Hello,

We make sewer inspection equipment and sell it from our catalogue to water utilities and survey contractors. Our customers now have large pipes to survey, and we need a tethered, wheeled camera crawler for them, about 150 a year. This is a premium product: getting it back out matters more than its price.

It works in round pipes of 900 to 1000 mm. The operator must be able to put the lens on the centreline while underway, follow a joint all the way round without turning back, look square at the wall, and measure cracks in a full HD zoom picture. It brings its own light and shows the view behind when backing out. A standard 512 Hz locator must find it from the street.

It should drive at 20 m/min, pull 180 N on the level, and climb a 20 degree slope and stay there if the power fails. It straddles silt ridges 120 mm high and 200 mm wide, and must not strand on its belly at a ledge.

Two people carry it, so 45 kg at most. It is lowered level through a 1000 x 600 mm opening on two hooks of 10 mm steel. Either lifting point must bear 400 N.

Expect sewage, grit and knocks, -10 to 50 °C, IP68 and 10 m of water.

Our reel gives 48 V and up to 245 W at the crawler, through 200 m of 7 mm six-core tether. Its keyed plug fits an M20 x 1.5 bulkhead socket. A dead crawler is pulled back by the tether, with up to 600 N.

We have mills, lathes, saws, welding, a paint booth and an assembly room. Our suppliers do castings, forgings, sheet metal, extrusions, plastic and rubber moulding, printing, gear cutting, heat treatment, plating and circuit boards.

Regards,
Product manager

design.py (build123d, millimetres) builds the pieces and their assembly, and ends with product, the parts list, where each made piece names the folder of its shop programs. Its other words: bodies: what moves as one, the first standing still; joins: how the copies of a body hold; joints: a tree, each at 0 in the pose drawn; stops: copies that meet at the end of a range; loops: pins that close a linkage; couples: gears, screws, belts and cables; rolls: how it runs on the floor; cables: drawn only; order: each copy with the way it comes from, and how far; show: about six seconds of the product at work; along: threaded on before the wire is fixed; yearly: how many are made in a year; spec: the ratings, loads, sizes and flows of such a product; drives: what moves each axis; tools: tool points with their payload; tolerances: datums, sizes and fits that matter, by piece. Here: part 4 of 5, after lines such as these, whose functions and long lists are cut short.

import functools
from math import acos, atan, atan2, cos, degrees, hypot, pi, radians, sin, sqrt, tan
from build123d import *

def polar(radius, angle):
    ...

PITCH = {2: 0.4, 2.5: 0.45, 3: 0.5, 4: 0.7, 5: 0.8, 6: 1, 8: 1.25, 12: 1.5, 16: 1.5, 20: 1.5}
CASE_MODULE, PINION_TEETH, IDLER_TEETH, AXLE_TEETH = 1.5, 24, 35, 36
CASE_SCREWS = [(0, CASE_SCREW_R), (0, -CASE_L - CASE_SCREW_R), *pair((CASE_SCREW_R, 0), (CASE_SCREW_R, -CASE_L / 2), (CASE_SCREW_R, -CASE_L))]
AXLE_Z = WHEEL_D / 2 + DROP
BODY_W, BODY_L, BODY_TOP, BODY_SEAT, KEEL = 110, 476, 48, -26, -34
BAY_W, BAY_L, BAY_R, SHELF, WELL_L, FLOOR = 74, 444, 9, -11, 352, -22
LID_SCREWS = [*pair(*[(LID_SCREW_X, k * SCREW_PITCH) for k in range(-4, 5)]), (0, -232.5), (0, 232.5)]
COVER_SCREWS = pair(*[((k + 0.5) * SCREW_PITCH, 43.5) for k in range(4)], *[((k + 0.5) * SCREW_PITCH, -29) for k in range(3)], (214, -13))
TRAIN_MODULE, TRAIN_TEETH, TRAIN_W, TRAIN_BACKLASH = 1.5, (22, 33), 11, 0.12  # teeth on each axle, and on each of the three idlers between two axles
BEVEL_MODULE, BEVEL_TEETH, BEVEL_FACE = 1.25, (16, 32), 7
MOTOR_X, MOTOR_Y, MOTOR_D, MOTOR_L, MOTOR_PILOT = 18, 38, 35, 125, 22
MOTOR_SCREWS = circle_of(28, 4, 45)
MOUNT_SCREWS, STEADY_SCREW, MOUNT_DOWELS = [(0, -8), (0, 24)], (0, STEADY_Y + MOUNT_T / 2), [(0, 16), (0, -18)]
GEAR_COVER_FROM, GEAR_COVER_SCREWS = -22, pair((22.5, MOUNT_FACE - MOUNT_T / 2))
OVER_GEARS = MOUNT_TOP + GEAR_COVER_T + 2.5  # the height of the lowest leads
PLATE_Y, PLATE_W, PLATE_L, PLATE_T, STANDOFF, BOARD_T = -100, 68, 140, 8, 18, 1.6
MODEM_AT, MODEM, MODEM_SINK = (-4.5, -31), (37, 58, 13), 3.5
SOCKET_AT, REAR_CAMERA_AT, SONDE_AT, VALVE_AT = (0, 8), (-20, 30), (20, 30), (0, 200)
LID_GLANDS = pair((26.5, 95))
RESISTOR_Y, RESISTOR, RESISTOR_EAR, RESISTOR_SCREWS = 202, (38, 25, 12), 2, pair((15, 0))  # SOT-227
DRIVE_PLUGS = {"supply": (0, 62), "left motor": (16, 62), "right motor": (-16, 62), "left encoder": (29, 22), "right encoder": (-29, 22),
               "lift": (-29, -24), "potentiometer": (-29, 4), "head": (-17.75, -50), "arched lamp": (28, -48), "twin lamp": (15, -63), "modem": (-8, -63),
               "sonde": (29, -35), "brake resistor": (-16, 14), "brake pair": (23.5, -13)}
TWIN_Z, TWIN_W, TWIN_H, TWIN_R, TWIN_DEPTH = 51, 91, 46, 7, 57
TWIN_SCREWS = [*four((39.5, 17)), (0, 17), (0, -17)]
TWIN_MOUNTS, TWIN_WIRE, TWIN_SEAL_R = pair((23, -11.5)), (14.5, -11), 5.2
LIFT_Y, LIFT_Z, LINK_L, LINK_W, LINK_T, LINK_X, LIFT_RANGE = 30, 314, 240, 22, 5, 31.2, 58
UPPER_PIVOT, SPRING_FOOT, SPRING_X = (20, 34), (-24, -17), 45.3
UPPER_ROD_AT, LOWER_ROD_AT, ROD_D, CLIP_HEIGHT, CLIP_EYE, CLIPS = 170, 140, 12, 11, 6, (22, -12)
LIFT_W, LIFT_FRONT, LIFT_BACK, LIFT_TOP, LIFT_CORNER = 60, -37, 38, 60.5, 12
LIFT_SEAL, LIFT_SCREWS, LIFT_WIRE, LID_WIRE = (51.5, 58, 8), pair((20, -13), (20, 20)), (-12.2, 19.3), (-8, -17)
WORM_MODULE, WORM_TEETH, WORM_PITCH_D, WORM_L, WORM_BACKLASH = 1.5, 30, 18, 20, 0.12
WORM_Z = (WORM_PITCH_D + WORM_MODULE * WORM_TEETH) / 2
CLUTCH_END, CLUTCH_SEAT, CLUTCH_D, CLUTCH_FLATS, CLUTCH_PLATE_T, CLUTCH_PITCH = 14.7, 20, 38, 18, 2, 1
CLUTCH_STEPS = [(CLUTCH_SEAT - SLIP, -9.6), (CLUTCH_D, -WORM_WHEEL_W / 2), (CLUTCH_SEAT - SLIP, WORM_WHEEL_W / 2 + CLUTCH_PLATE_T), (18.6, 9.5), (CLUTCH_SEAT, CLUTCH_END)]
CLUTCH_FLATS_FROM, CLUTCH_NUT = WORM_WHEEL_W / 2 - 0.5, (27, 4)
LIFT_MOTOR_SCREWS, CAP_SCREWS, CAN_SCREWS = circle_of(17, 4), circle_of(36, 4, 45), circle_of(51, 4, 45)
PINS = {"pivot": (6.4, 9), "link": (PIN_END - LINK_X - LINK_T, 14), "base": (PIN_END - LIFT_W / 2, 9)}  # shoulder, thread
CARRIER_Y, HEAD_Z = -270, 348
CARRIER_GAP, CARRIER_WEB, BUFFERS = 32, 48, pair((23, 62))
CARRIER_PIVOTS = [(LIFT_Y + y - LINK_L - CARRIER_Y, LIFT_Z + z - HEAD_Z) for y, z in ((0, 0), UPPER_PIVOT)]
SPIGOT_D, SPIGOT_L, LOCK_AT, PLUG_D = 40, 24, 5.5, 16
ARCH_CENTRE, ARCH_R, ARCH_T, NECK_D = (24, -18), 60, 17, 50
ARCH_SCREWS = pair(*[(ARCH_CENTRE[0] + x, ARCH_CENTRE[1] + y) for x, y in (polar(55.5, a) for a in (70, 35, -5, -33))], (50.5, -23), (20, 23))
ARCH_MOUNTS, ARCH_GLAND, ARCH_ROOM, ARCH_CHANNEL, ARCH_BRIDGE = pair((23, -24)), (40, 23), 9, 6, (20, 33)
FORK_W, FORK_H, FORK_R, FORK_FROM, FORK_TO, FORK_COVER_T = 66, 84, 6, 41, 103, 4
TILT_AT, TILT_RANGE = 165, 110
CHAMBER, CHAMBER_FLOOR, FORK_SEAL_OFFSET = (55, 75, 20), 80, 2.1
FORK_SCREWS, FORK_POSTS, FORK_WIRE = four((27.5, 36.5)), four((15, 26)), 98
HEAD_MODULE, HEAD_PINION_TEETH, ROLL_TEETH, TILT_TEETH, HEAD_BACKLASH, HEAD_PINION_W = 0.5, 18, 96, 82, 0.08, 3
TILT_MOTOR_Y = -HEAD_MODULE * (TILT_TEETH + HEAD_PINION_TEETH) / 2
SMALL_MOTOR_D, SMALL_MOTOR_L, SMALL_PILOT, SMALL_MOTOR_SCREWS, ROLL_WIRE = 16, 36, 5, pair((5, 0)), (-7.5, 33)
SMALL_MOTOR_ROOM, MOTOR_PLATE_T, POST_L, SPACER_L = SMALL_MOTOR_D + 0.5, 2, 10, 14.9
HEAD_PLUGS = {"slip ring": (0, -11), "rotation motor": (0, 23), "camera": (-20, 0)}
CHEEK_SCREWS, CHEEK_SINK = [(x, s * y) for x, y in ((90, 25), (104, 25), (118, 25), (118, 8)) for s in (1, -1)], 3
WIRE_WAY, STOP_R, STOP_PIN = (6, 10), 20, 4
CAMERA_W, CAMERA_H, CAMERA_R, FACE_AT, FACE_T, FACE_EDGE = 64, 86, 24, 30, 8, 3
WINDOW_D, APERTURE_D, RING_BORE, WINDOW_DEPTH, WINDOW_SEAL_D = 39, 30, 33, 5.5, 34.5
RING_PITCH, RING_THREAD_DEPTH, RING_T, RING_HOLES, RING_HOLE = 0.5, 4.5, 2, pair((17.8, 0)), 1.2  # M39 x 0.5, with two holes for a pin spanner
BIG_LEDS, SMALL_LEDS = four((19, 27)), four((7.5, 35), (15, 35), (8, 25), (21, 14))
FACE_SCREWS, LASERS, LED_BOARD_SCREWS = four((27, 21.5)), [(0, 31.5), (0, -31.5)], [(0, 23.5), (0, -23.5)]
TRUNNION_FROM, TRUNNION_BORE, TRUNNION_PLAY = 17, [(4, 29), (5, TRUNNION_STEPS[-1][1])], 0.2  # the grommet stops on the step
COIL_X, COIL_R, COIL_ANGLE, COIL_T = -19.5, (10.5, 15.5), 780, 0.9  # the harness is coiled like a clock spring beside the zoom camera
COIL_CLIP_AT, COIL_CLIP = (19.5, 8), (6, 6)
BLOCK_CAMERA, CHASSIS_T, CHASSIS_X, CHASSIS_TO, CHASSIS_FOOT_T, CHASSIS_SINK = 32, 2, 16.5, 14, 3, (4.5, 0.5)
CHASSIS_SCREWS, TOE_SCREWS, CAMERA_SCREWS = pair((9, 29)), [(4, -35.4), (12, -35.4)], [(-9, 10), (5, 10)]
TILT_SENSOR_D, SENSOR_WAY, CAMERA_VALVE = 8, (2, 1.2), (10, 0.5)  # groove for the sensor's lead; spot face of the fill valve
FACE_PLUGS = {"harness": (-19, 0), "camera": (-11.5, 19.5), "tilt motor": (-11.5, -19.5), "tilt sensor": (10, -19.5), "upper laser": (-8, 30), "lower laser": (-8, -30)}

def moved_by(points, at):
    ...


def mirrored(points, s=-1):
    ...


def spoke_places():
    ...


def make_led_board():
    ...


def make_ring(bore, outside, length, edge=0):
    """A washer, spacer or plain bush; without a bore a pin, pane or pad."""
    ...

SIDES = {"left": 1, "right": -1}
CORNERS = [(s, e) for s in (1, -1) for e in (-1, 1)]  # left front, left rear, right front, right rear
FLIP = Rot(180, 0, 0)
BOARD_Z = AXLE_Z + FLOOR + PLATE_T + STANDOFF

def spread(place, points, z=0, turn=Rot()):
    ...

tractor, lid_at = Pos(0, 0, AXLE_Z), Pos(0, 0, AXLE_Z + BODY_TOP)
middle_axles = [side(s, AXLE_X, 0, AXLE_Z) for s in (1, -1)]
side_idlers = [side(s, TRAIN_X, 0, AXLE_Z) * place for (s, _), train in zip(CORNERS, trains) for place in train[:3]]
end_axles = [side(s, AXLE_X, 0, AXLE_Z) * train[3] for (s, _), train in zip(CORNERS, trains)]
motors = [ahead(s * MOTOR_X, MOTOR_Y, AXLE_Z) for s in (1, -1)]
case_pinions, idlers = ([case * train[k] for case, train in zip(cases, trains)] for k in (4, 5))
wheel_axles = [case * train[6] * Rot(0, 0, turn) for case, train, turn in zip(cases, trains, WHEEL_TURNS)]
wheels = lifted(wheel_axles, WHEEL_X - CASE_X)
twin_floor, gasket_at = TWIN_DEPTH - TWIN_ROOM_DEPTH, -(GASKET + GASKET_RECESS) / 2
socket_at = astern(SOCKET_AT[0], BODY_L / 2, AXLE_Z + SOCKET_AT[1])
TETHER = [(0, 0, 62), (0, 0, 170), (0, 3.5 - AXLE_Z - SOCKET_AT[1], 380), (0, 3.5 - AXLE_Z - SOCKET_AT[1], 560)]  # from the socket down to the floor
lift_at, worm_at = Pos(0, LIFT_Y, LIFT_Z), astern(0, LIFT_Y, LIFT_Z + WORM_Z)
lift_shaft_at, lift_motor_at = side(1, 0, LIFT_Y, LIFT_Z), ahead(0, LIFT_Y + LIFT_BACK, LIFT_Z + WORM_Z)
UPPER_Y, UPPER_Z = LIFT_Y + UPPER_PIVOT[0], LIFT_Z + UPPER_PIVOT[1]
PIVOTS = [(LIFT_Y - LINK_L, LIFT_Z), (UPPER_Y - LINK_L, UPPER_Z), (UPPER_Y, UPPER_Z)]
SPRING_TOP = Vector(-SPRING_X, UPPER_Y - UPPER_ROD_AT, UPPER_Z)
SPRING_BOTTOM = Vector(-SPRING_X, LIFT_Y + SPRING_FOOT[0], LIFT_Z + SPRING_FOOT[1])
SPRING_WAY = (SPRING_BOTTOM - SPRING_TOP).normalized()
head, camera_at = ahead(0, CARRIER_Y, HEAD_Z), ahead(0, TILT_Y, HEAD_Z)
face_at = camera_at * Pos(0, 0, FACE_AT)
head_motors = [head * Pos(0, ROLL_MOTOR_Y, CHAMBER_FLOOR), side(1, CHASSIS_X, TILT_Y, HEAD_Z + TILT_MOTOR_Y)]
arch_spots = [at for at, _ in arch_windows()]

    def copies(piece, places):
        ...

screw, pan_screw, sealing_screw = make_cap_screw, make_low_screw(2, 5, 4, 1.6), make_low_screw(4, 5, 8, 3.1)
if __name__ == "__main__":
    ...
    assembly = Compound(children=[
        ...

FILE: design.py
        *copies(make_ring(0, 3.4, 4), spread(face_at, SMALL_LEDS, FACE_T - 5)),  # Small LED lens
        *copies(make_ring(0, 5.95, 10), spread(face_at, LASERS, -5)),  # Laser
        face_at * Pos(0, 0, -BOARD_T) * make_led_board(),  # LED board-1
        *copies(pan_screw, spread(face_at, LED_BOARD_SCREWS, -BOARD_T, FLIP)),  # LED board screw
    ])


# ---------------------------------------------------------------- the product


def n(name, *numbers):
    return [f"{name}-{k}" for k in numbers]


def run_of(name, first, count=None):
    """Copies 1 to first; or, with count, the first-th lot of so many."""
    return n(name, *(range(1, first + 1) if count is None else range((first - 1) * count + 1, first * count + 1)))


def rings(name, *numbers):
    return n(f"{name} bearing outer ring", *numbers) + n(f"{name} bearing inner ring", *numbers)


def made(material, finish, *names, **more):
    return {name: {"folder": name.lower().replace(" ", "_"), "material": material, "finish": finish, **more} for name in names}


def bought(what, *names, **more):
    return {name: {"bought": what, **more} for name in names}


def screws(size, *names):
    return bought(size, *names, finish="stainless steel", material="stainless steel 304")


def rubber(what, *names, **more):
    return bought(what, *names, finish="black rubber", material="rubber NBR", **more)


def glass(what, *names):
    return bought(what, *names, finish="clear", material="glass")


def thread(d, start, end, male=False, pitch=None):
    return {"male": male, "d": d, "pitch": pitch or PITCH[d], "from": list(start), "to": list(end)}


def face_threads(points, m, depth):
    return [thread(m, (x, y, 0), (x, y, -depth)) for x, y in points]


def point(place):
    return [round(v, 3) for v in place.position]


def way(place, local=(0, 0, 1)):
    return [round(v, 6) for v in (place * Pos(*local)).position - place.position]


ALU, STAINLESS, GEAR_STEEL = "aluminium 6061-T6", "stainless steel 303", "case-hardening steel 16MnCr5"
SILVER, BLACK = "#d9dcdc anodised aluminium", "#26272b anodised aluminium"
DRIVE_MOTOR = "brushed DC gear motor 48 V 73 W 10700 rpm, 125:1 planetary head, 5.7 N m, shaft 8 x 35, with encoder, suppression capacitors and a holding brake of 0.03 N m"
LIFT_MOTOR = "brushed DC gear motor 12 V 15 W 10600 rpm, 231:1 planetary head, with encoder and suppression capacitors"
HEAD_MOTOR = "brushed DC gear motor 12 V 2 W 6000 rpm, 231:1 planetary head and slip clutch 0.3 N m, with encoder and suppression capacitors"

PIECES = {
    **made(ALU, BLACK, "Body", "Inner gear case A", "Inner gear case B", "Outer gear case", "Cheek"),
    **made(ALU, SILVER, "Lid", "Side cover", "Middle wheel hub", "Twin lamp housing", "Twin lamp face", "Arched lamp housing", "Arched lamp face"),
    **made(ALU, SILVER, "Lift base", "Worm cap", "Motor can", "Head carrier", "Spindle", "Fork base", "Fork cover", "Camera housing", "Face plate"),
    **made(ALU, "aluminium", "Motor mount", "Bearing spacer", "Inner spacer", "Camera chassis"),
    **made(ALU, "#b8862b anodised aluminium", "Window ring"),
    **made("aluminium 5052-H32", "aluminium", "Motor plate", "Gear cover"),
    **made(ALU, SILVER, "Lowering grip"),
    **made("stainless steel 420", "stainless steel", "End axle", "Middle axle", "Drive shaft", "Case pinion", "Wheel axle", "Lift shaft", "Seal sleeve", "Tilt gear", "Wire trunnion"),
    **made(STAINLESS, "stainless steel", "Cross rod", "Pivot pin", "Upper spring pin", "Lower spring pin"),
    **made("stainless steel 304", "stainless steel", "Guard tube", "Towing bail", "Lower link", "Upper link", "Motor shim"),
    **made(GEAR_STEEL, "steel", "Side idler", "Idler gear", "Axle gear"),
    **made("spring steel", "steel", "Clutch plate"),
    **made("alloy steel 42CrMo4", "steel", "Worm", "Clutch hub"),
    **made("brass C360", "brass", "Rotation gear", "Head pinion", "Magnet holder"),
    **made("mild steel S235", "black paint", "Cross member", "Wheel hub", "Spoke", "Hoop"),
    **made("rubber EPDM", "black rubber", "Tyre", "Middle tyre"),
    **made("silicone", "light grey rubber", "Twin lamp gasket", "Arched lamp gasket", "Face gasket"),
    **made("acetal (POM)", "white plastic", "Board plate"),
    **made("FR4", "green plastic", "Drive board", "Head board"),
    **made("FR4", "white plastic", "LED board", "Twin lamp board"),
    **screws("ISO7045 M2x5", "Head motor screw", "Camera screw", "LED board screw"),
    **screws("ISO4762 M2.5x8", "Twin lamp face screw", "Arched lamp face screw", "Chassis screw"),
    **screws("ISO4762 M2.5x10", "Lift motor screw", "Rotation gear screw", "Reflector screw"),
    **screws("ISO4762 M2.5x12", "Face screw"),
    **screws("ISO4762 M3x6", "Drive board screw"),
    **screws("ISO4762 M3x8", "Gear cover screw"),
    **screws("ISO4762 M3x10", "Motor can screw", "Worm cap screw"),
    **screws("ISO7380 M3x10", "Fork cover screw"),
    **screws("ISO4762 M3x16", "Drive motor screw", "Modem screw"),
    **screws("ISO4762 M3x20", "Head board screw"),
    **screws("ISO4762 M3x25", "Tube screw"),
    **screws("ISO4762 M4x8", "Resistor screw"),
    **screws("ISO4762 M4x12", "Lid screw", "Side cover screw", "Grip screw", "Head lock screw"),
    **screws("ISO4762 M4x16", "Mount screw", "Plate screw", "Gear case screw"),
    **screws("ISO4762 M4x20", "Twin lamp mounting screw", "Arched lamp mounting screw", "Cheek screw"),
    **screws("ISO4762 M4x35", "Long mount screw"),
    **screws("ISO4762 M5x10", "Link screw"),
    **screws("ISO4762 M5x12", "Middle wheel screw"),
    **screws("ISO4762 M5x16", "Flange screw", "Lift base screw"),
    **screws("ISO4762 M6x16", "Cross rod screw"),
    **screws("ISO4762 M6x25", "Cross member screw"),
    **screws("ISO4762 M8x20", "Wheel screw"),
    **screws("large washer DIN 9021 4.3 x 12 x 1", "Plate washer"),
    **screws("large washer DIN 9021 5.3 x 15 x 1.2", "Middle wheel washer", "Link washer"),
    **screws("large washer 8.4 x 30 x 3", "Wheel washer"),
    **screws("ISO2338 3x8", "Motor plate dowel"),
    **screws("ISO2338 4x10", "Tilt stop pin"),
    **screws("ISO2338 4x12", "Side cover dowel", "Gear case dowel", "Cheek dowel"),
    **screws("ISO2338 4x20", "Mount dowel", "Head guide pin"),
    **screws("ISO2338 6x16", "Cross member dowel", "Flange dowel"),
    **screws("ISO2338 8x18", "Lift stop pin"),
    **bought("hardened dowel pin ISO 8734 12 x 24, 60 HRC, ground", "Side idler pin", material="bearing steel 100Cr6"),
    **bought("drawn cup needle bearing HK1210, 12 x 16 x 10", "Side idler bearing", finish="steel", grams=4.6),
    **bought("sealing screw M4 x 5 with an O-ring under its pan head", "Vent screw", "Test port screw", finish="stainless steel", material="stainless steel 304", threads=[thread(4, (0, 0, 0), (0, 0, -5), True)]),
    **bought("shim ring DIN 988 22 x 30 x 0.3, picked at assembly", "Axle shim", material="spring steel"),
    **bought("shim ring DIN 988 20 x 28 x 0.3, picked at assembly", "Worm shim", material="spring steel"),
    **bought("disc spring DIN 2093 A 40 x 20.4 x 2.25, 3.15 high when free, 6500 N as fitted", "Clutch disc spring", material="spring steel"),
    **bought("flat nut M20 x 1, 4 high", "Clutch nut", material="steel C45", threads=[thread(CLUTCH_SEAT, (0, 0, 0), (0, 0, CLUTCH_NUT[1]), pitch=CLUTCH_PITCH)]),
    **bought("spring pin ISO 8752 3 x 14", "Bevel pinion pin", material="spring steel"),
    **bought("spring pin ISO 8752 4 x 20", "Bevel wheel pin", material="spring steel"),
    **bought("parallel key DIN 6885-3 A 5 x 3 x 25", "Lift key", material="steel C45"),
    **bought("parallel key DIN 6885 A 6 x 6 x 12", "Gear key", material="steel C45"),
    **screws("parallel key DIN 6885 A 6 x 6 x 40", "Wheel key"),
    **{f"{name} bearing {ring} ring": {"bought": f"BEARING {number}"} for ring in ("outer", "inner")
       for name, number in (("Axle", 6903), ("Idler", 6901), ("Worm", 6001), ("Pinion", 6804), ("Wheel", 6805), ("Fork", 6805))},
    **bought("flanged ball bearing F6801, 12 x 21 x 5, flange 23 x 1.1", "Tilt bearing outer ring", "Tilt bearing inner ring", finish="steel", material="bearing steel 100Cr6"),
    **rubber("rotary twin-lip pressure seal 12 x 24 x 4, 3 bar each way, greased", "Tilt seal"),
    **rubber("rotary twin-lip pressure seal 14 x 24 x 7, 3 bar each way, greased", "Lift shaft seal"),
    **rubber("rotary twin-lip pressure seal 17 x 26 x 7, 3 bar each way, greased", "Axle seal"),
    **rubber("rotary twin-lip pressure seal 20 x 28 x 7, 3 bar each way, greased", "Pinion seal"),
    **rubber("rotary twin-lip pressure seal 25 x 33 x 4, 3 bar each way, greased", "Wheel seal"),
    **rubber("rotary twin-lip pressure seal 28 x 35 x 7, 3 bar each way, greased", "Fork seal"),
    **rubber("O-ring 330 x 2", "Lid O-ring"),
    **rubber("O-ring 280 x 2", "Side cover O-ring"),
    **rubber("O-ring 125 x 2", "Gear case O-ring"),
    **rubber("O-ring 63 x 2", "Lift base O-ring"),
    **rubber("O-ring 74 x 1.5", "Fork O-ring"),
    **rubber("O-ring 38 x 1.5", "Twin lamp O-ring"),
    **rubber("ORING 42x1.5", "Motor can O-ring"),
    **rubber("ORING 33x1.5", "Window O-ring"),
    **rubber("O-ring 36.5 x 2, fitted with silicone grease", "Spigot O-ring"),
    **rubber("ORING 25x2", "Worm cap O-ring"),
    **rubber("wire seal grommet 2.5 x 5.7 x 4", "Wire seal"),
    **rubber("strain relief boot for 7 mm cable", "Tether boot"),
    **bought("FOOT 12x6", "Buffer", finish="black rubber"),
    **bought("stock worm wheel, throated, module 1.5, 30 teeth, for a single-start worm of 18 mm, bore 20", "Worm wheel", finish="bronze", material="phosphor bronze"),
    **bought("stock bevel gear, module 1.25, 32 teeth, hardened", "Bevel wheel", material=GEAR_STEEL),
    **bought("stock bevel gear, module 1.25, 16 teeth, hardened", "Bevel pinion", material=GEAR_STEEL),
    **bought(DRIVE_MOTOR, "Drive gearmotor", finish="steel", grams=620, threads=face_threads(MOTOR_SCREWS, 3, 9.5)),
    **bought(DRIVE_MOTOR, "Drive gearmotor shaft", finish="steel", grams=12),
    **bought(LIFT_MOTOR, "Lift gearmotor", finish="steel", grams=190, threads=face_threads(LIFT_MOTOR_SCREWS, 2.5, 6)),
    **bought(LIFT_MOTOR, "Lift gearmotor shaft", finish="steel", grams=5),
    **bought(HEAD_MOTOR, "Head gearmotor", finish="steel", grams=36, threads=face_threads(SMALL_MOTOR_SCREWS, 2, 4.5)),
    **bought(HEAD_MOTOR, "Head gearmotor shaft", finish="steel", grams=0.8),
    **bought("hollow-shaft potentiometer 10 k, 20 mm bore", "Lift potentiometer", "Lift potentiometer rotor", finish="black plastic", grams=4),
    **bought("absolute magnetic angle sensor 8 x 2, 12 bits, I2C, 3.3 V", "Tilt sensor", finish="black plastic", grams=0.3),
    **bought("capsule slip ring 12.5 mm, 12 ways, 2 A", "Slip ring stator", "Slip ring rotor", finish="black plastic", grams=4),
    **bought("stainless gas spring 6/15, 80 N, 70 mm stroke, with eyes", "Gas spring tube", finish="stainless steel", grams=65),
    **bought("stainless gas spring 6/15, 80 N, 70 mm stroke, with eyes", "Gas spring rod", finish="chrome", grams=30),
    **bought("flanged sintered bronze bush 14 x 18 x 8, flange 22 x 2", "Lift shaft bush", finish="bronze", material="sintered bronze"),
    **bought("flanged polymer bush 8 x 10 x 6", "Link bush", finish="dark grey plastic", material="acetal (POM)"),
    **bought("thin-walled steel-backed PTFE bush 8 x 9 x 8, 140 MPa, pv 1.8", "Motor shaft bush", finish="steel", grams=0.7),
    **bought("polymer thrust washer 14 x 26 x 1", "Thrust washer", finish="dark grey plastic", material="acetal (POM)"),
    **bought("polymer thrust washer 12 x 28 x 0.8", "Tilt washer", finish="dark grey plastic", material="acetal (POM)"),
    **bought("cable clip for a 12 mm rod with a 6 mm eye", "Cable clip", finish="black plastic", material="PA6"),
    **bought("self-adhesive clip for flat cable, 6 x 6", "Harness clip", finish="white plastic", material="PA6"),
    **bought("mesh cable grip for 6 to 9 mm cable, 600 N, with rope eye and snap hook", "Cable grip", finish="stainless steel", grams=25, flexible=True),
    **bought("MAGNET 4x3", "Home magnet"),
    **bought("disc magnet 4 x 3, magnetised across", "Tilt magnet", finish="nickel", grams=0.3),
    **bought("polymer spacer 8 x 11 x 5", "Upper spring spacer", finish="dark grey plastic", material="acetal (POM)"),
    **bought("polymer spacer 8 x 11 x 11", "Lower spring spacer", finish="dark grey plastic", material="acetal (POM)"),
    **bought("spacer 3.2 x 5 x 10", "Head board spacer", finish="brass", material="brass C360"),
    **bought("hexagon standoff M3 x 18, male and female", "Standoff", finish="brass", material="brass C360",
             threads=[thread(3, (0, 0, 0), (0, 0, -6), True), thread(3, (0, 0, STANDOFF), (0, 0, STANDOFF - 7))]),
    **bought("two-wire Ethernet modem with video encoder and serial port, 12 V 3 W", "Modem", finish="blue plastic", grams=40),
    **bought("keyed bulkhead socket M20 x 1.5, 6 poles, 10 A, IP68", "Tether socket", finish="stainless steel", grams=60,
             threads=[thread(20, (0, 0, 0), (0, 0, -16), True), thread(20, (0, 0, 4), (0, 0, 16), True)]),
    **bought("keyed cable plug with lock nut, 6 poles, 10 A, IP68", "Tether plug", finish="stainless steel", grams=130, threads=[thread(20, (0, 0, 5), (0, 0, 16))]),
    **bought("sealed rear camera M16 x 1.5 with LEDs, 12 V 1 W", "Rear camera", finish="stainless steel", grams=35, threads=[thread(16, (0, 0, 0), (0, 0, -20), True)]),
    **bought("sealed locating sonde 512 Hz, M16 x 1.5, 12 V 0.5 W", "Sonde", finish="black plastic", grams=55, threads=[thread(16, (0, 0, 0), (0, 0, -20), True)]),
    **bought("power resistor 22 ohms 200 W, SOT-227", "Brake resistor", finish="black plastic", grams=28),
    **bought("insulating thermal gap pad 24 x 16 x 1.5, 5 W/m K, adhesive on one side", "Heat pad", finish="light grey rubber", material="silicone"),
    **bought("insulating thermal gap pad 28 x 11 x 2.5, 5 W/m K, adhesive on one side", "Camera heat pad", finish="light grey rubber", material="silicone"),
    **bought("capped gas fill valve M5", "Fill valve", finish="stainless steel", grams=3, threads=[thread(5, (0, 0, 0), (0, 0, -4.5), True)]),
    **bought("GLAND M12", "Cable gland", finish="stainless steel"),
    **bought("keyed panel socket 16 mm with a locating lug, 12 poles, 2 A", "Head socket", finish="black plastic", grams=5),
    **bought("keyed panel plug 16 mm with a locating lug, 12 poles, 2 A", "Head plug", finish="black plastic", grams=5),
    **bought("zoom block camera 1080p, 10x, autofocus, 12 V 3 W", "Zoom camera", finish="black plastic", grams=85,
             threads=[thread(2, (x, BLOCK_CAMERA / 2, z), (x, BLOCK_CAMERA / 2 - 4.5, z)) for x, z in CAMERA_SCREWS]),
    **bought("measuring laser module 6 x 10 with a sealed front, 1 mW, 3.3 V", "Laser", finish="brass", grams=1),
    **bought("white LED 1 W with ballast resistor on a 16 mm aluminium core board", "Lamp LED", finish="#e6e68c plastic", grams=1),
    **bought("plated LED reflector 17 mm", "Small reflector", finish="chrome", material="PC"),
    **bought("plated LED reflector 23 mm", "Large reflector", finish="chrome", material="PC"),
    **bought("plated triple LED reflector 32 mm", "Triple reflector", finish="chrome", material="PC"),
    **glass("sapphire window 38 x 2", "Window"),
    **glass("toughened glass disc 35 x 2", "Twin lamp pane"),
    **glass("toughened glass disc 25 x 2", "Large lamp pane"),
    **glass("toughened glass disc 19 x 2", "Small lamp pane"),
    **glass("glass lens 9.8 x 2", "Large LED lens"),
    **glass("glass light guide 3.4 x 4", "Small LED lens"),
}
for name, kind in (("Pivot pin", "pivot"), ("Upper spring pin", "link"), ("Lower spring pin", "base")):
    PIECES[name]["threads"] = [thread(6, (0, 0, -2), (0, 0, -PINS[kind][1]), True)]
PIECES["Window ring"]["threads"] = [thread(WINDOW_D, (0, 0, 0), (0, 0, RING_T), True, RING_PITCH)]
PIECES["Clutch hub"]["threads"] = [thread(CLUTCH_SEAT, (0, 0, CLUTCH_STEPS[-2][1]), (0, 0, CLUTCH_END), True, CLUTCH_PITCH)]
PIECES["Face plate"]["threads"] = [thread(WINDOW_D, (0, 0, FACE_T), (0, 0, FACE_T - RING_THREAD_DEPTH), pitch=RING_PITCH)]
PIECES["Cross rod"]["threads"] = [thread(6, (0, 0, s * LINK_X), (0, 0, s * (LINK_X - 13))) for s in (1, -1)]
PIECES["Lift base"]["threads"] = [thread(6, (s * LIFT_W / 2, *at), (s * (LIFT_W / 2 - 10.5), *at)) for s, at in ((1, UPPER_PIVOT), (-1, UPPER_PIVOT), (-1, SPRING_FOOT))]
PIECES["Head carrier"]["threads"] = [thread(6, (s * LIFT_W / 2, *at), (s * CARRIER_GAP / 2, *at)) for s in (1, -1) for at in CARRIER_PIVOTS]

X, Y, Z = [1, 0, 0], [0, 1, 0], [0, 0, 1]
FORE, BELOW = [0, -1, 0], [0, 0, -1]
BODIES, JOINS, JOINTS, COUPLES = {"frame": ["Body-1"]}, [], [], []
ORDER = [{"put": ["Body-1"]}]  # every screw and shoulder pin is set with thread lock, every gland, valve and socket with thread sealant


def hinge(name, on, at, axis, copies, **more):
    BODIES[name] = copies
    JOINTS.append({"name": name, "type": "hinge", "on": on, "moves": name, "at": list(at), "axis": axis, **more})


def gear(follows, drive, ratio, *between):
    COUPLES.append({"follows": follows, "drive": drive, "ratio": ratio, "between": list(between)})


def join(how, to, *copies):
    JOINS.extend([copy, to, how] for copy in copies)


def put(copies, direction, travel=40, **more):
    return {"put": [copies] if isinstance(copies, str) else copies, "from": list(direction), "travel": travel, **more}


def group(name, first, *steps):
    return {"group": name, "steps": [{"put": [first] if isinstance(first, str) else first}, *steps]}


def against(direction):
    return [-v for v in direction]


# Tractor drive: gearmotor, bevel pair, middle axle, and three idlers to each end axle; all gears run in grease
for k, (name, s) in enumerate(SIDES.items(), 1):
    out, middle, own = [s, 0, 0], 3 * k - 1, run_of("Axle bearing outer ring", k, 6)
    hinge(f"{name} middle axle", "frame", point(middle_axles[k - 1]), X,
          [f"{p}-{k}" for p in ("Middle axle", "Bevel wheel", "Bevel wheel pin", "Middle wheel hub", "Middle tyre", "Middle wheel washer", "Middle wheel screw")]
          + run_of("Axle bearing inner ring", middle, 2))
    hinge(f"{name} motor", "frame", point(motors[k - 1]), Y, [f"{p}-{k}" for p in ("Drive gearmotor shaft", "Bevel pinion", "Bevel pinion pin")])
    gear(f"{name} motor", f"{name} middle axle", -s * BEVEL_TEETH[1] / BEVEL_TEETH[0], f"Bevel pinion-{k}", f"Bevel wheel-{k}")
    join("press", "Body-1", *own[::2], *run_of("Side cover dowel", k, 2), *run_of("Side idler pin", k, 6))
    join("press", f"Side cover-{k}", *own[1::2], *run_of("Axle seal", k, 3))
    join("press", f"Middle axle-{k}", *run_of("Axle bearing inner ring", middle, 2), f"Bevel wheel pin-{k}")
    join("press", f"Drive gearmotor shaft-{k}", f"Bevel pinion pin-{k}")
    join("press", "Motor mount-1", f"Motor shaft bush-{k}")
    join("overmould", f"Middle wheel hub-{k}", f"Middle tyre-{k}")
    shafts = [f"End axle-{2 * k - 1}", f"Middle axle-{k}", f"End axle-{2 * k}"]
    shims = run_of("Axle shim", k, 6)
    ORDER += [put(shims[::2], out), {"put": [f"Bevel wheel-{k}"], "path": [[-3 * s, 0, 0], [0, 0, 80]]}]
    for shaft, j in zip(shafts, range(6 * k - 5, 6 * k, 2)):  # each axle gets its inboard bearing on the bench, with the anvil under the inner ring
        ORDER += [group(f"{shaft} with bearing", shaft, put(rings("Axle", j), against(out))), put(f"@{shaft} with bearing", out)]
    ORDER += [put(f"Bevel wheel pin-{k}", Z, 70), put(run_of("Side idler pin", k, 6), out)]
    for j in range(6 * k - 5, 6 * k + 1):
        join("press", f"Side idler-{j}", f"Side idler bearing-{j}")
        ORDER += [group(f"side idler {j}", f"Side idler-{j}", put(f"Side idler bearing-{j}", out)), put(f"@side idler {j}", out)]
    ORDER += [
        put(run_of("Side cover dowel", k, 2) + n("Side cover O-ring", k), out, 70),
        group(f"{name} cover", f"Side cover-{k}", put(run_of("Axle seal", k, 3), against(out)), put(shims[1::2], against(out)),
              *[put(rings("Axle", j), against(out)) for j in range(6 * k - 4, 6 * k + 1, 2)]),
        put(f"@{name} cover", out, 70),
        put(run_of("Side cover screw", k, len(COVER_SCREWS)), out),
    ]
ORDER += [
    group("motors", "Motor mount-1", put(run_of("Motor shaft bush", 2), FORE), put(run_of("Bevel pinion", 2), Z), put(run_of("Motor shim", 2), Y),
          *[put([f"Drive gearmotor-{k}", f"Drive gearmotor shaft-{k}"], Y) for k in (1, 2)], put(run_of("Drive motor screw", 8), FORE, 70), put(run_of("Bevel pinion pin", 2), Z)),
    {"put": ["@motors"], "path": [[0, 9, 0], [0, 0, 80]]},
    put(run_of("Mount dowel", 2), Z, 80), put([*run_of("Mount screw", len(MOUNT_SCREWS)), "Long mount screw-1"], Z, 80),
    put("Gear cover-1", Z, 60), put(run_of("Gear cover screw", len(GEAR_COVER_SCREWS)), Z, 60),
    group("board plate", "Board plate-1", put("Modem-1", Z), put(run_of("Modem screw", 2), Z), put(run_of("Standoff", 4), Z)),
    put("@board plate", Z, 80), put(run_of("Plate washer", 2), Z, 80), put(run_of("Plate screw", 2), Z, 80),
    put("Heat pad-1", Z, 60), put("Drive board-1", Z, 60), put(run_of("Drive board screw", 4), Z, 60),
    put("Brake resistor-1", Z, 70), put(run_of("Resistor screw", 2), Z, 70), put(["Tether socket-1", "Rear camera-1", "Sonde-1"], Y),
    group("twin lamp body", "Twin lamp housing-1", put("Twin lamp O-ring-1", Y)),
    put("@twin lamp body", FORE), put(run_of("Twin lamp mounting screw", 2), FORE, 70), put("Twin lamp board-1", FORE),
    put(run_of("Triple reflector", 2), FORE), put(run_of("Reflector screw", 2), FORE), put("Twin lamp gasket-1", FORE),
    group("twin lamp front", "Twin lamp face-1", put(run_of("Twin lamp pane", 2), Y)),
    put("@twin lamp front", FORE), put(run_of("Twin lamp face screw", len(TWIN_SCREWS)), FORE),
]
join("glue", "Twin lamp face-1", *run_of("Twin lamp pane", 2))
join("glue", "Body-1", "Heat pad-1")
join("press", "Body-1", *run_of("Mount dowel", 2))

# Lift: a worm turns the lower links of a parallelogram through a slip clutch; the potentiometer sits behind the clutch
hinge("lift", "frame", point(lift_at), against(X),
      ["Lift shaft-1", "Lift key-1", "Clutch hub-1", "Worm wheel-1", "Clutch plate-1", "Clutch disc spring-1", "Clutch nut-1", "Lift potentiometer rotor-1", "Cross rod-2", *n("Cross rod screw", 2, 3)]
      + [c for p in ("Lower link", "Link bush", "Link washer", "Link screw", "Thrust washer") for c in run_of(p, 2)],
      range=[0, LIFT_RANGE])
hinge("worm", "frame", point(worm_at), Y, ["Worm-1", "Lift gearmotor shaft-1", *run_of("Worm bearing inner ring", 2)])
gear("worm", "lift", -WORM_TEETH, "Worm-1", "Worm wheel-1")
hinge("upper links", "frame", (0, UPPER_Y, UPPER_Z), against(X), [*run_of("Upper link", 2), *run_of("Cable clip", 2), *n("Link bush", 3, 4, 5, 6), "Cross rod-1", "Cross rod screw-1", "Upper spring pin-1", "Upper spring spacer-1"])
ARCHED_LAMP = ["Arched lamp housing-1", "Arched lamp gasket-1", "Arched lamp face-1", "Cable gland-4", *run_of("Arched lamp mounting screw", 2), *run_of("Lamp LED", 6), *run_of("Small reflector", 4),
               *run_of("Large reflector", 2), *run_of("Small lamp pane", 4), *run_of("Large lamp pane", 2), *run_of("Arched lamp face screw", len(ARCH_SCREWS))]
hinge("carrier", "lift", (0, *PIVOTS[0]), X,
      ["Head carrier-1", "Head socket-1", "Head guide pin-1", "Cable gland-3", "Vent screw-1", "Spindle-1", "Seal sleeve-1", "Inner spacer-1", "Head plug-1", "Slip ring stator-1", "Rotation gear-1", "Home magnet-1",
       *run_of("Pivot pin", 4), *run_of("Head lock screw", 2), *run_of("Spigot O-ring", 2), *run_of("Rotation gear screw", 4), *run_of("Fork bearing inner ring", 2), *ARCHED_LAMP])
hinge("spring tube", "upper links", SPRING_TOP, X, ["Gas spring tube-1"])
BODIES["spring rod"] = ["Gas spring rod-1"]
JOINTS.append({"name": "spring rod", "type": "slide", "on": "spring tube", "moves": "spring rod", "at": list(SPRING_TOP), "axis": list(SPRING_WAY), "range": [-2, 68]})
LOOPS = [{"between": ["upper links", "carrier"], "at": [0, *PIVOTS[1]], "axis": X}, {"between": ["spring rod", "frame"], "at": list(SPRING_BOTTOM), "axis": X}]
join("press", "Lift base-1", *run_of("Lift shaft bush", 2), *run_of("Lift shaft seal", 2), *run_of("Lift stop pin", 2), *run_of("Worm bearing outer ring", 2))
join("press", "Worm-1", *run_of("Worm bearing inner ring", 2))
join("glue", "Clutch hub-1", "Lift potentiometer rotor-1")
join("glue", "Lift base-1", "Lift potentiometer-1")
join("glue", "Lid-1", *run_of("Buffer", 2))
join("clamp", "Cross rod-1", *run_of("Cable clip", 2))
join("glue", "Head carrier-1", "Head socket-1")  # potted
join("press", "Head carrier-1", "Head guide pin-1")
for k in (1, 2):
    join("press", f"Lower link-{k}", f"Link bush-{k}")
    join("press", f"Upper link-{k}", *n("Link bush", k + 2, k + 4))
ORDER += [
    group("worm shaft", "Worm-1", put(rings("Worm", 1), FORE), put(rings("Worm", 2), Y)),
    group("clutch", "Clutch hub-1", *[put(f"{p}-1", X) for p in ("Worm wheel", "Clutch plate", "Clutch disc spring", "Clutch nut")],
          put(["Lift potentiometer-1", "Lift potentiometer rotor-1"], against(X))),
    group("keyed shaft", "Lift shaft-1", put("Lift key-1", Y, 10)),
    group("lift drive", "Lift base-1",
          put(["Lift gearmotor-1", "Lift gearmotor shaft-1"], Y), put(run_of("Lift motor screw", 4), FORE, 80), put("Motor can O-ring-1", Y, 90), put("Motor can-1", Y, 100),
          put(run_of("Motor can screw", 4), Y, 110), put("@worm shaft", FORE, 70), put("Worm shim-1", FORE),
          group("worm cap", "Worm cap-1", put("Worm cap O-ring-1", Y)), put("@worm cap", FORE), put(run_of("Worm cap screw", 4), FORE),
          put("@clutch", BELOW, 60), put("@keyed shaft", X, 80),
          *[put(f"{p}-{k}", [s, 0, 0]) for p in ("Lift shaft bush", "Lift shaft seal", "Lift stop pin") for k, s in ((1, 1), (2, -1))],
          put("Lift base O-ring-1", BELOW)),
    group("lid", "Lid-1", put(["Cable gland-1", "Cable gland-2", "Fill valve-1", *run_of("Buffer", 2)], Z), put("@lift drive", Z), put(run_of("Lift base screw", 4), BELOW)),
    put("Lid O-ring-1", Z), put("@lid", Z), put(run_of("Lid screw", len(LID_SCREWS)), Z),
    group("carrier", "Head carrier-1", put(["Head socket-1", "Head guide pin-1"], FORE, 50), put("Cable gland-3", Y, 70)),
    put("@carrier", Z),
]
for k, s in ((1, 1), (2, -1)):
    out = [s, 0, 0]
    ORDER += [
        put(f"Thrust washer-{k}", out, 15),
        group(f"lower link {k}", f"Lower link-{k}", put(f"Link bush-{k}", against(out))), put(f"@lower link {k}", out, 15),
        put(f"Link washer-{k}", out, 15), put([f"Link screw-{k}", f"Pivot pin-{k}"], out, 20),
        group(f"upper link {k}", f"Upper link-{k}", put(n("Link bush", k + 2, k + 4), against(out))), put(f"@upper link {k}", out), put(n("Pivot pin", k + 2, k + 4), out),
    ]
ORDER += [
    group("upper rod", "Cross rod-1", put("Cable clip-1", X), put("Cable clip-2", against(X))),
    put("Cross rod-2", Z, 70), put("@upper rod", Z), put(n("Cross rod screw", 1, 2), X), put("Cross rod screw-3", against(X)),
    put(["Upper spring spacer-1", "Lower spring spacer-1"], against(X)),
    put(["Gas spring tube-1", "Gas spring rod-1"], Z, 100), put(["Upper spring pin-1", "Lower spring pin-1"], against(X)),
    group("arched lamp front", "Arched lamp face-1", put(run_of("Small lamp pane", 4) + run_of("Large lamp pane", 2), Y)),
    group("arched lamp", "Arched lamp housing-1", put("Cable gland-4", Y), put(run_of("Lamp LED", 6), FORE), put(run_of("Small reflector", 4) + run_of("Large reflector", 2), FORE),
          put("Arched lamp gasket-1", FORE), put("@arched lamp front", FORE), put(run_of("Arched lamp face screw", len(ARCH_SCREWS)), FORE)),
    put("@arched lamp", FORE, 90), put(run_of("Arched lamp mounting screw", 2), FORE),
]
join("glue", "Arched lamp housing-1", *run_of("Lamp LED", 6))
join("glue", "Arched lamp face-1", *run_of("Small lamp pane", 4), *run_of("Large lamp pane", 2))
for led, reflector in enumerate(("Small reflector-1", "Large reflector-1", "Small reflector-2", "Small reflector-3", "Large reflector-2", "Small reflector-4"), 1):
    join("glue", f"Lamp LED-{led}", reflector)

# Head: each small gearmotor rides on the moving part and walks its pinion round a fixed gear
hinge("head rotation", "carrier", point(head), FORE,
      ["Fork base-1", "Fork seal-1", "Bearing spacer-1", "Motor plate-1", "Head gearmotor-1", "Head board-1", "Slip ring rotor-1", "Fork O-ring-1", "Fork cover-1", *run_of("Wire seal", 2), "Fill valve-2",
       "Tilt gear-1", "Magnet holder-1", "Tilt magnet-1", "Wire trunnion-1", *run_of("Motor plate dowel", 2),
       *run_of("Fork bearing outer ring", 2), *run_of("Head motor screw", 2), *run_of("Head board spacer", 4), *run_of("Head board screw", 4),
       *run_of("Fork cover screw", 4), *run_of("Cheek", 2), *run_of("Cheek dowel", 4), *run_of("Cheek screw", 2 * len(CHEEK_SCREWS)), *run_of("Tilt bearing inner ring", 2), *run_of("Tilt washer", 2)])
hinge("head tilt", "head rotation", point(camera_at), against(X),
      ["Camera housing-1", "Tilt stop pin-1", "Camera chassis-1", "Zoom camera-1", "Head gearmotor-2", "Face gasket-1", "Face plate-1", "Window O-ring-1", "Window-1", "Window ring-1", "LED board-1",
       "Tilt sensor-1", "Harness clip-1", "Fill valve-3", *n("Head motor screw", 3, 4), *run_of("Chassis screw", 4), *run_of("Face screw", 4), *run_of("Large LED lens", 4), *run_of("Small LED lens", len(SMALL_LEDS)),
       *[c for p in ("Tilt bearing outer ring", "Tilt seal", "Camera screw", "Camera heat pad", "Laser", "LED board screw") for c in run_of(p, 2)]],
      range=[-TILT_RANGE, TILT_RANGE])
hinge("rotation motor", "head rotation", point(head_motors[0]), FORE, ["Head gearmotor shaft-1", "Head pinion-1"])
hinge("tilt motor", "head tilt", point(head_motors[1]), against(X), ["Head gearmotor shaft-2", "Head pinion-2"])
gear("rotation motor", "head rotation", ROLL_TEETH / HEAD_PINION_TEETH, "Head pinion-1", "Rotation gear-1")
gear("tilt motor", "head tilt", TILT_TEETH / HEAD_PINION_TEETH, "Head pinion-2", "Tilt gear-1")
join("press", "Spindle-1", *run_of("Fork bearing inner ring", 2))
join("glue", "Spindle-1", "Slip ring stator-1", "Head plug-1", "Seal sleeve-1")
join("glue", "Head board-1", "Slip ring rotor-1")  # a dab of silicone, which peels off

join("press", "Fork base-1", "Fork seal-1", "Wire seal-1", *run_of("Fork bearing outer ring", 2), *run_of("Cheek dowel", 4), *run_of("Motor plate dowel", 2))
join("press", "Camera housing-1", "Tilt stop pin-1", *run_of("Tilt bearing outer ring", 2), *run_of("Tilt seal", 2))
join("press", "Tilt gear-1", "Tilt bearing inner ring-1")
join("press", "Wire trunnion-1", "Wire seal-2", "Tilt bearing inner ring-2")
join("glue", "Rotation gear-1", "Home magnet-1")
join("glue", "Magnet holder-1", "Tilt gear-1", "Tilt magnet-1")
join("glue", "Camera housing-1", "Harness clip-1", *run_of("Camera heat pad", 2))
join("glue", "Camera chassis-1", "Tilt sensor-1")
join("glue", "Face plate-1", *run_of("Large LED lens", 4), *run_of("Small LED lens", len(SMALL_LEDS)), *run_of("Laser", 2))
for k in (1, 2):
    join("glue", f"Head gearmotor shaft-{k}", f"Head pinion-{k}")  # retaining compound; the flat drives
ORDER += [
    group("camera unit", "Camera chassis-1", put(["Head gearmotor-2", "Head gearmotor shaft-2"], against(X)), put(n("Head motor screw", 3, 4), X), put(["Head pinion-2", "Tilt sensor-1"], X),
          put("Zoom camera-1", against(X), 60), put(run_of("Camera screw", 2), Z)),
    group("face", "Face plate-1", put("Window O-ring-1", FORE), put("Window-1", FORE), put("Window ring-1", FORE), put(run_of("Large LED lens", 4) + run_of("Small LED lens", len(SMALL_LEDS)), FORE),
          put(run_of("Laser", 2), Y), put("LED board-1", Y), put(run_of("LED board screw", 2), Y)),
    group("geared trunnion", "Tilt gear-1", put("Magnet holder-1", against(X)), put("Tilt magnet-1", against(X))),
    group("trunnion", "Wire trunnion-1", put("Wire seal-2", against(X))),
    # Each trunnion is pressed in while its seal's seat is empty, so that a hollow anvil backs the inner ring; the seal follows over the cone
    group("camera", "Camera housing-1", put(rings("Tilt", 1), X), put(rings("Tilt", 2), against(X)),
          {"put": ["@trunnion"], "path": [[25, 0, 0], [0, -60, 0]]}, {"put": ["@geared trunnion"], "path": [[-25, 0, 0], [0, -60, 0]]},
          put(["Tilt seal-1", "Tilt stop pin-1"], X), put("Tilt seal-2", against(X)),
          {"put": ["Harness clip-1"], "path": [[10, 0, 0], [0, -60, 0]]}, put(run_of("Camera heat pad", 2), FORE, 70),
          {"put": ["@camera unit"], "path": [[0, 0, -1.2], [0, -70, 0]]}, put(run_of("Chassis screw", 4), FORE, 60), put("Face gasket-1", FORE), put("@face", FORE), put(run_of("Face screw", 4), FORE),
          put("Fill valve-3", Y), put("Tilt washer-1", X), put("Tilt washer-2", against(X))),
    group("rotation drive", "Motor plate-1", put(["Head gearmotor-1", "Head gearmotor shaft-1"], Y), put(n("Head motor screw", 1, 2), FORE), put("Head pinion-1", FORE)),
    group("spindle", "Spindle-1", put("Seal sleeve-1", FORE, 60), put(["Slip ring stator-1", "Slip ring rotor-1"], FORE), put("Head plug-1", Y), put("Spigot O-ring-2", Y), put("Spigot O-ring-1", Y)),
    group("fixed gear", "Rotation gear-1", put("Home magnet-1", FORE)),
    group("head", "Fork base-1", put("Fork seal-1", Y), put(rings("Fork", 1), FORE, 70), put("Bearing spacer-1", FORE, 70), put("Inner spacer-1", FORE, 70), put(rings("Fork", 2), FORE, 70),
          put(run_of("Motor plate dowel", 2), FORE), put("@rotation drive", FORE, 70), put("@spindle", Y, 70), put("@fixed gear", FORE), put(run_of("Rotation gear screw", 4), FORE), put(run_of("Head board spacer", 4), FORE),
          put("Head board-1", FORE), put(run_of("Head board screw", 4), FORE), put("Fork O-ring-1", FORE), put("Fork cover-1", FORE), put(run_of("Fork cover screw", 4), FORE),
          put("Fill valve-2", BELOW), put(n("Cheek dowel", 1, 2), X), put(["Wire seal-1", *n("Cheek dowel", 3, 4)], against(X)),
          put("Cheek-1", X), put(run_of("Cheek screw", 1, len(CHEEK_SCREWS)), X), put("@camera", against(X), 100), put("Cheek-2", against(X)), put(run_of("Cheek screw", 2, len(CHEEK_SCREWS)), against(X))),
    put("@head", FORE, 60), put("Head lock screw-1", X), put("Head lock screw-2", against(X)), put("Vent screw-1", Z),
]

# Carriage: cross members, four gear cases, four wheels
for k, s in ((1, 1), (2, -1)):
    join("press", f"Cross member-{k}", *run_of("Cross member dowel", k, 2))
    ORDER += [
        group(f"member {k}", f"Cross member-{k}", put(run_of("Cross member dowel", k, 2), Z), put(run_of("Flange dowel", k, 2), X), put(run_of("Flange dowel", k + 2, 2), against(X))),
        put(f"@member {k}", BELOW), put(run_of("Cross member screw", k, 4), BELOW),
        put(f"Lowering grip-{k}", [s, 0, 0]), put(run_of("Grip screw", k, 2), [s, 0, 0]),
        group(f"middle wheel {k}", f"Middle wheel hub-{k}", put(f"Middle tyre-{k}", [s, 0, 0])),
        put(f"@middle wheel {k}", [s, 0, 0]), put(f"Middle wheel washer-{k}", [s, 0, 0]), put(f"Middle wheel screw-{k}", [s, 0, 0]),
    ]
for k, (s, e) in enumerate(CORNERS, 1):
    hand = "left" if s > 0 else "right"
    name, middle = f"{hand} {'front' if e < 0 else 'rear'}", f"{hand} middle axle"
    out, inward, j = [s, 0, 0], [-s, 0, 0], (1, 3, 4, 6)[k - 1]
    inner, outer = ("Inner gear case A-1", "Inner gear case B-1", "Inner gear case B-2", "Inner gear case A-2")[k - 1], f"Outer gear case-{k}"
    spokes = run_of("Spoke", k, 4)
    hinge(f"{name} axle", "frame", point(end_axles[k - 1]), X,
          [f"End axle-{k}", f"Drive shaft-{k}", f"Case pinion-{k}", *run_of("Axle bearing inner ring", j, 2), *run_of("Pinion bearing inner ring", k, 2)])
    hinge(f"{name} idler", "frame", point(idlers[k - 1]), X, [f"Idler gear-{k}", *run_of("Idler bearing inner ring", k, 2)])
    hinge(f"{name} wheel", "frame", point(wheels[k - 1]), X,
          [f"{p}-{k}" for p in ("Wheel axle", "Axle gear", "Gear key", "Wheel key", "Wheel hub", "Hoop", "Tyre", "Wheel washer", "Wheel screw")] + spokes + run_of("Wheel bearing inner ring", k, 2))
    train = [(middle, f"Middle axle-{1 if s > 0 else 2}", TRAIN_TEETH[0])]
    for place, i in enumerate(range(3 * k - 2, 3 * k + 1), 1):
        hinge(f"{name} side idler {place}", "frame", point(side_idlers[i - 1]), X, [f"Side idler-{i}", f"Side idler bearing-{i}"])
        train.append((f"{name} side idler {place}", f"Side idler-{i}", TRAIN_TEETH[1]))
    train.append((f"{name} axle", f"End axle-{k}", TRAIN_TEETH[0]))
    drop = [(f"{name} axle", f"Case pinion-{k}", PINION_TEETH), (f"{name} idler", f"Idler gear-{k}", IDLER_TEETH), (f"{name} wheel", f"Axle gear-{k}", AXLE_TEETH)]
    for mesh in [*zip(train, train[1:]), *zip(drop, drop[1:])][::e]:
        (drive, driver, driver_teeth), (follows, follower, teeth) = mesh[::e]
        gear(follows, drive, -driver_teeth / teeth, follower, driver)
    for bearing, shaft in (("Pinion", "Case pinion"), ("Idler", "Idler gear"), ("Wheel", "Wheel axle")):
        join("press", f"{shaft}-{k}", *run_of(f"{bearing} bearing inner ring", k, 2))
        join("press", inner, f"{bearing} bearing outer ring-{2 * k - 1}")
        join("press", outer, f"{bearing} bearing outer ring-{2 * k}")
    join("press", f"End axle-{k}", *run_of("Axle bearing inner ring", j, 2))
    join("press", inner, f"Pinion seal-{k}", *run_of("Gear case dowel", k, 2))
    join("press", outer, f"Wheel seal-{k}")
    join("press", f"Cross member-{1 if e < 0 else 2}", *run_of("Flange dowel", k, 2))
    join("weld", f"Wheel hub-{k}", *spokes)  # MIG fillets
    join("weld", f"Hoop-{k}", *spokes)  # the hoop's own butt joint is welded in the same fixture, and drawn whole
    JOINS.extend([f"Tyre-{k}", steel, "overmould"] for steel in (f"Hoop-{k}", *spokes))
    keyed = way(wheel_axles[k - 1], X)
    ORDER += [
        # Each shaft gets both its bearings on the bench, pressed on by their inner rings
        group(f"{name} input", f"Case pinion-{k}", put(rings("Pinion", 2 * k - 1), inward), put(rings("Pinion", 2 * k), out)),
        group(f"{name} idler with bearings", f"Idler gear-{k}", put(rings("Idler", 2 * k - 1), inward), put(rings("Idler", 2 * k), out)),
        group(f"{name} output", f"Wheel axle-{k}", put(rings("Wheel", 2 * k - 1), inward), put(f"Gear key-{k}", keyed, 10), put(f"Axle gear-{k}", out, 100),
              put(rings("Wheel", 2 * k), out, 100)),
        group(f"{name} outer half", outer, put(f"Wheel seal-{k}", inward)),
        group(f"{name} case", inner, put(f"Pinion seal-{k}", out), put(f"@{name} input", out), put(f"@{name} idler with bearings", out), put(f"@{name} output", out),
              put([f"Gear case O-ring-{k}", *run_of("Gear case dowel", k, 2)], out, 100),
              put(f"@{name} outer half", out, 100), put(run_of("Gear case screw", k, len(CASE_SCREWS)), out), put(f"Test port screw-{k}", out), put(f"Wheel key-{k}", keyed, 10)),
        put(f"Drive shaft-{k}", out), put(f"@{name} case", out), put(run_of("Flange screw", k, 4), inward, 25),
        group(f"{name} wheel", f"Wheel hub-{k}", *[put(spoke, way(wheels[k - 1] * place), 20) for spoke, place in zip(spokes, spoke_places())], put(f"Hoop-{k}", out), put(f"Tyre-{k}", out)),
        put(f"@{name} wheel", out, 80), put(f"Wheel washer-{k}", out), put(f"Wheel screw-{k}", out),
    ]
ORDER += [
    put("Guard tube-1", FORE), put("Towing bail-1", Y), put(run_of("Tube screw", 4), Z),
    group("tether end", "Tether plug-1", put("Tether boot-1", Y)), put("@tether end", Y), {"put": ["Cable grip-1"], "in_place": "opened"},
]
join("glue", "Tether plug-1", "Tether boot-1")
join("linked", "Towing bail-1", "Cable grip-1")  # takes the tether's pull past the plug


def along(body, place, *corners):
    return [(body, (place * Pos(*corner)).position) for corner in corners]


def cable(d, stops, finish="black rubber", bend=4):
    """A cable from corner to corner, each rounded to a radius of so many diameters."""
    legs = [b[1] - a[1] for a, b in zip(stops, stops[1:])]
    room = [leg.length * (0.98 if k in (0, len(legs) - 1) else 0.49) for k, leg in enumerate(legs)]
    through = [(*stops[0], legs[0])]
    for k, (body, at) in enumerate(stops[1:-1]):
        cut = min(bend * d * tan(radians(legs[k].get_angle(legs[k + 1]) / 2)), *room[k:k + 2])
        through += [(body, at - legs[k].normalized() * cut, legs[k]), (body, at + legs[k + 1].normalized() * cut, legs[k + 1])]
    through.append((*stops[-1], legs[-1]))
    return {"d": d, "finish": finish, "through": [[body, [round(v, 2) for v in at], [round(v, 3) for v in leg.normalized()]] for body, at, leg in through]}


def in_bay(*corners):
    return along("frame", tractor, *corners)


def from_plug(name, height):
    """Straight up from a plug of the drive board, to a height over the axles."""
    x, y = DRIVE_PLUGS[name]
    return in_bay((x, PLATE_Y + y, BOARD_Z + BOARD_T - AXLE_Z), (x, PLATE_Y + y, height))


def to_modem(x, height):
    """Over the drive board, round its front edge and into the modem beneath it."""
    face = PLATE_Y + MODEM_AT[1] - MODEM[1] / 2
    return in_bay((x, face - 16, height), (x, face - 16, -7), (x, face, -7))


def up_the_lift(plug, gland, clip):
    """From the drive board through a gland in the lid, over the pivot of the upper links, and through a clip between them; the span shortens as the lift rises."""
    x, y = gland
    return (from_plug(plug, 33) + in_bay((0.8 * x, -100, 33), (0.8 * x, 0, 33), (x, y - 40, 33), (x, y, 33)) + along("frame", Pos(x, 0, UPPER_Z), (0, y, 28), (0, LIFT_Y, 28))
            + along("upper links", Pos(clip, SPRING_TOP.Y, UPPER_Z), (0, 20, CLIP_HEIGHT), (0, -6, CLIP_HEIGHT)))


def service_loop(plug, *corners):
    """From a plug of the LED board into the camera housing, with a fold that lets the face come 40 mm off."""
    return in_camera((*FACE_PLUGS[plug], LED_BOARD_BACK), (*FACE_PLUGS[plug], 21), *corners)


def in_arch(*points):
    return along("carrier", head, *[(x, y, ARCH_T - ARCH_ROOM + 1.3) for x, y in points])


def rim_of(led, toward):
    """Where a wire leaves a lamp LED's 16 mm board."""
    return moved_by([polar(8, degrees(atan2(toward[1] - led[1], toward[0] - led[0])))], led)[0]


def in_fork(*corners):
    return along("head rotation", head, *corners)


def in_camera(*corners):
    return along("head tilt", camera_at, *corners)


def clock_spring():
    """The harness's cores, from the end of its jacket out through the trunnion's slot, loosely round the trunnion to the clip, and in a fold that lets the face come off to their plug."""
    def on_coil(angle):
        r, (z, y) = COIL_R[0] + (COIL_R[1] - COIL_R[0]) * angle / COIL_ANGLE, polar(1, angle)
        return ["head rotation" if angle < COIL_ANGLE / 2 else "head tilt", point(camera_at * Pos(COIL_X, r * y, -r * z)), way(camera_at, (0, z, y))]

    (y, z), plug = COIL_CLIP_AT, FACE_PLUGS["harness"]
    root = cable(COIL_T, along("head rotation", camera_at, (JACKET_END, 0, 0), (COIL_X, 0, 0), (COIL_X, 0, -COIL_R[0]), (COIL_X, 4, -COIL_R[0])))
    fold = [(COIL_X, *at) for at in ((y, z - 4), (y, 16), (26, 16), (26, -4), (32.5, -4), (32.5, 21))]
    tail = cable(COIL_T, in_camera(*fold, (*plug, 21), (*plug, LED_BOARD_BACK)))
    turns = [on_coil(angle) for angle in (*range(90, 360, 60), *range(450, COIL_ANGLE, 60))]
    return {**root, "through": root["through"] + turns + tail["through"]}


BAY_END, MOTOR_END, HEAD_BOARD_TOP, LED_BOARD_BACK = BAY_L / 2, MOTOR_Y + MOTOR_L, CHAMBER_FLOOR + MOTOR_PLATE_T + POST_L + BOARD_T, FACE_AT - BOARD_T
CHEEK_WAY, JACKET_END = -FORK_W / 2 - WIRE_WAY[1] + 1.5, 3 - TRUNNION_BORE[0][1]
LIFT_WAY, TWIN_WAY = (LIFT_WIRE[0], LIFT_WIRE[1] + LIFT_Z - AXLE_Z), (TWIN_WIRE[0], TWIN_WIRE[1] + TWIN_Z)

# Rails
#   48 V, 5 A at most at the plug: from the reel's supply, which makes up for the drop in the tether; fused at 10 A on the drive board. A shunt there measures the intake, and the controller slows the wheels to hold it to 240 W. From 53 V a chopper puts what the wheels feed back into the brake resistor.
#   48 V, 0.1 A for the brakes: by a core of its own in the tether, fused on the drive board and joined to nothing that the motors can feed.
#     The stop button on the reel has a pole for each of the two rails: it cuts every drive, and the brakes close whatever the controller does. They hold 18 N m a side or more; 30 degrees ask 13.
#     A dead crawler is towed with its brakes open: the reel's towing switch feeds this core and returns it by the sixth, past all electronics. It then rolls at about 45 N.
#   12 V, 3.5 A, 4.8 A peak: from a 5 A step-down converter on the drive board, which lies on the body's heat post and is off under 30 V, so that it doesn't load towed motors.
#     Head, lamps, modem and sonde each have a resettable fuse, and so has the camera harness.
#   3.3 V, 0.1 A: from a regulator each on the drive, head and LED board, for controllers, encoders, sensors and lasers.
# Drives and inputs
#   Wheel motors, 1.9 A, 3 A peak: a bridge of four 80 V MOSFETs each, with a shunt; either leg is pulsed to 95 % by a timer while the other stays low. Their brakes, 50 mA: a BSS123 each.
#     Motor and brake share a 4 mm cable, the encoder has its own to the controller.
#   Lift motor, 0.8 A: DRV8871, limited to 1.36 A, which is 20 N m; in one cable with its encoder. The lift's potentiometer goes to an analogue input.
#   Rotation and tilt motors, 0.25 A, 0.6 A peak: a DRV8871 each on the head board, whose controller reads their encoders, the rotation's Hall switch and the tilt's angle sensor. 12 V, RS-485 and video cross the slip ring.
#   Twin lamp, arched lamp, face LEDs, 1400 lm in all: a MOSFET each. The inclinometer sits on the drive board; drive, head and LED board each have the pressure sensor of their room. The sonde sends while there is 12 V.
#   Zoom camera, tilt motor, tilt sensor and lasers plug into the LED board, at the end of the harness through the right cheek and trunnion.
#     Its 14 cores are AWG 32 in FEP, 0.45 thick. The jacketed length lies still. Beyond it they are potted into the trunnion's slot and bonded to a band of 0.9 x 3.2, whose two turns take the tilt.
#   The face LEDs stand three deep on 12 V and take 2.9 W. The pressure sensor beside them also reads the housing's temperature, and from 55 C the head board dims them.
# Leads come crimped and tested; where one passes a gland, grommet or bore, its contacts are clicked into the keyed housing after threading.
CABLES = [
    cable(7, along("frame", socket_at, *TETHER), "#f0551e rubber", 16),  # tether
    cable(4, from_plug("supply", OVER_GEARS) + in_bay((0, MOTOR_END, OVER_GEARS), (0, 195, SOCKET_AT[1]), (0, BAY_END, SOCKET_AT[1])), "grey rubber"),
    cable(2.5, from_plug("brake pair", OVER_GEARS) + in_bay((8, -95, OVER_GEARS), (8, 175, OVER_GEARS), (5, 205, SOCKET_AT[1] - 4), (5, BAY_END, SOCKET_AT[1] - 4)), "grey rubber"),
    cable(2.5, in_bay((6, BAY_END, SOCKET_AT[1] + 4), (6, 205, SOCKET_AT[1] + 4), (5, 180, 43)) + to_modem(5, 43), "blue rubber"),  # data pair
    cable(2.5, in_bay((REAR_CAMERA_AT[0], BODY_L / 2 - 20, REAR_CAMERA_AT[1]), (REAR_CAMERA_AT[0], 200, REAR_CAMERA_AT[1]), (-19, 170, 43)) + to_modem(-19, 43)),  # rear camera
    cable(2.5, from_plug("modem", 24) + in_bay((-8, PLATE_Y - 82, 24), (-8, PLATE_Y - 82, -7)) + to_modem(-8, 0)[-1:]),
    cable(3, from_plug("twin lamp", TWIN_WAY[1]) + in_bay((TWIN_WAY[0], -200, TWIN_WAY[1]), (TWIN_WAY[0], -BODY_L / 2 - twin_floor, TWIN_WAY[1]))),
    cable(2.5, from_plug("sonde", 42) + in_bay((12, -100, 42), (12, 170, 42), (SONDE_AT[0], 200, SONDE_AT[1]), (SONDE_AT[0], BODY_L / 2 - 20, SONDE_AT[1]))),
    cable(3, from_plug("brake resistor", 33) + in_bay((-8, -60, 33), (-8, -30, OVER_GEARS), (-8, 174, OVER_GEARS), (-8, 174, -4), (-8, RESISTOR_Y - RESISTOR[1] / 2, -4))),
    cable(2.5, from_plug("lift", 38) + in_bay((-8, LIFT_Y - 20, 38), (-8, LIFT_Y - 20, 54), (LIFT_WAY[0], LIFT_Y - 19.3, 68), (LIFT_WAY[0], LIFT_Y - 19.3, LIFT_WAY[1] - 11.3),
                                              (LIFT_WAY[0], LIFT_Y - 8, LIFT_WAY[1]))
          + along("frame", lift_motor_at, (LIFT_WAY[0], LIFT_WIRE[1] - WORM_Z, -88), (2, 2, -88), (2, 2, -78))),  # lift motor and encoder, round the potentiometer
    cable(1.5, from_plug("potentiometer", 28.5) + in_bay((-12.5, -60, 28.5), (-12.5, LIFT_Y - 16, 28.5)) + along("frame", lift_at, (-12.5, -16, -16), (-12.5, *polar(16, -135)))),
    cable(5, up_the_lift("head", LID_GLANDS[1], CLIPS[1]) + along("carrier", Pos(0, CARRIER_Y, HEAD_Z), (0, 84, 0), (0, SPIGOT_L + 13, 0))),
    cable(4, up_the_lift("arched lamp", LID_GLANDS[0], CLIPS[0])
          + along("carrier", head, (56, 24, -95), (56, 24, -62), (*ARCH_GLAND, -36), (*ARCH_GLAND, ARCH_T - ARCH_ROOM + 1.3))),
    cable(2.5, in_arch(ARCH_GLAND, rim_of(arch_spots[0], ARCH_GLAND))),
    cable(2.5, in_arch(ARCH_GLAND, ARCH_BRIDGE, *mirrored([ARCH_BRIDGE, ARCH_GLAND]), rim_of(arch_spots[3], mirrored([ARCH_GLAND])[0]))),
    *[cable(2.5, in_arch(rim_of(arch_spots[k], arch_spots[k + 1]), rim_of(arch_spots[k + 1], arch_spots[k]))) for k in (0, 1, 3, 4)],
    cable(4, along("carrier", head, (0, 0, 12 - SPIGOT_L), (0, 0, CHAMBER_FLOOR - 18))),  # head plug to slip ring
    cable(1.8, in_fork((0, 0, CHAMBER_FLOOR + 14), (0, 0, FORK_TO - 3), (*HEAD_PLUGS["slip ring"], FORK_TO - 3), (*HEAD_PLUGS["slip ring"], HEAD_BOARD_TOP))),
    cable(1.2, in_fork((-5.4, 32.2, 47), (-8.2, 33.2, 56), (-8.2, 33.2, 84), (-7.5, 32, FORK_TO - 3), (*HEAD_PLUGS["rotation motor"], FORK_TO - 3), (*HEAD_PLUGS["rotation motor"], HEAD_BOARD_TOP))),
    cable(2.5, in_fork((HEAD_PLUGS["camera"][0] + 2, 0, HEAD_BOARD_TOP + 1.2), (-25, 0, FORK_WIRE), (CHEEK_WAY, 0, FORK_WIRE), (CHEEK_WAY, 0, TILT_AT), (JACKET_END, 0, TILT_AT)), bend=3),  # camera harness
    clock_spring(),
    cable(1.5, service_loop("camera", (-13, 23, 17), (-13, 23, -2), (-3, 23, -2), (-3, 21, 23), (-12.5, 12.5, 23), (-12.5, 12.5, 18))),
    cable(1.2, service_loop("tilt motor", (-8, -22, 16), (13, -22, 16), (13, -30, 13), (-17, TILT_MOTOR_Y, 13), (-17, TILT_MOTOR_Y, 6.5))),
    cable(1, service_loop("tilt sensor", (17.5, -19.5, 22), (17.5, 28, 24), (17.5, 28, 17.5), (17.9, 0, 17.5), (17.9, 0, TILT_SENSOR_D / 2))),
    *[cable(1, in_camera((*FACE_PLUGS[plug], LED_BOARD_BACK), (*FACE_PLUGS[plug], 20), (*at, 20), (*at, FACE_AT - 5))) for plug, at in zip(("upper laser", "lower laser"), LASERS)],
]
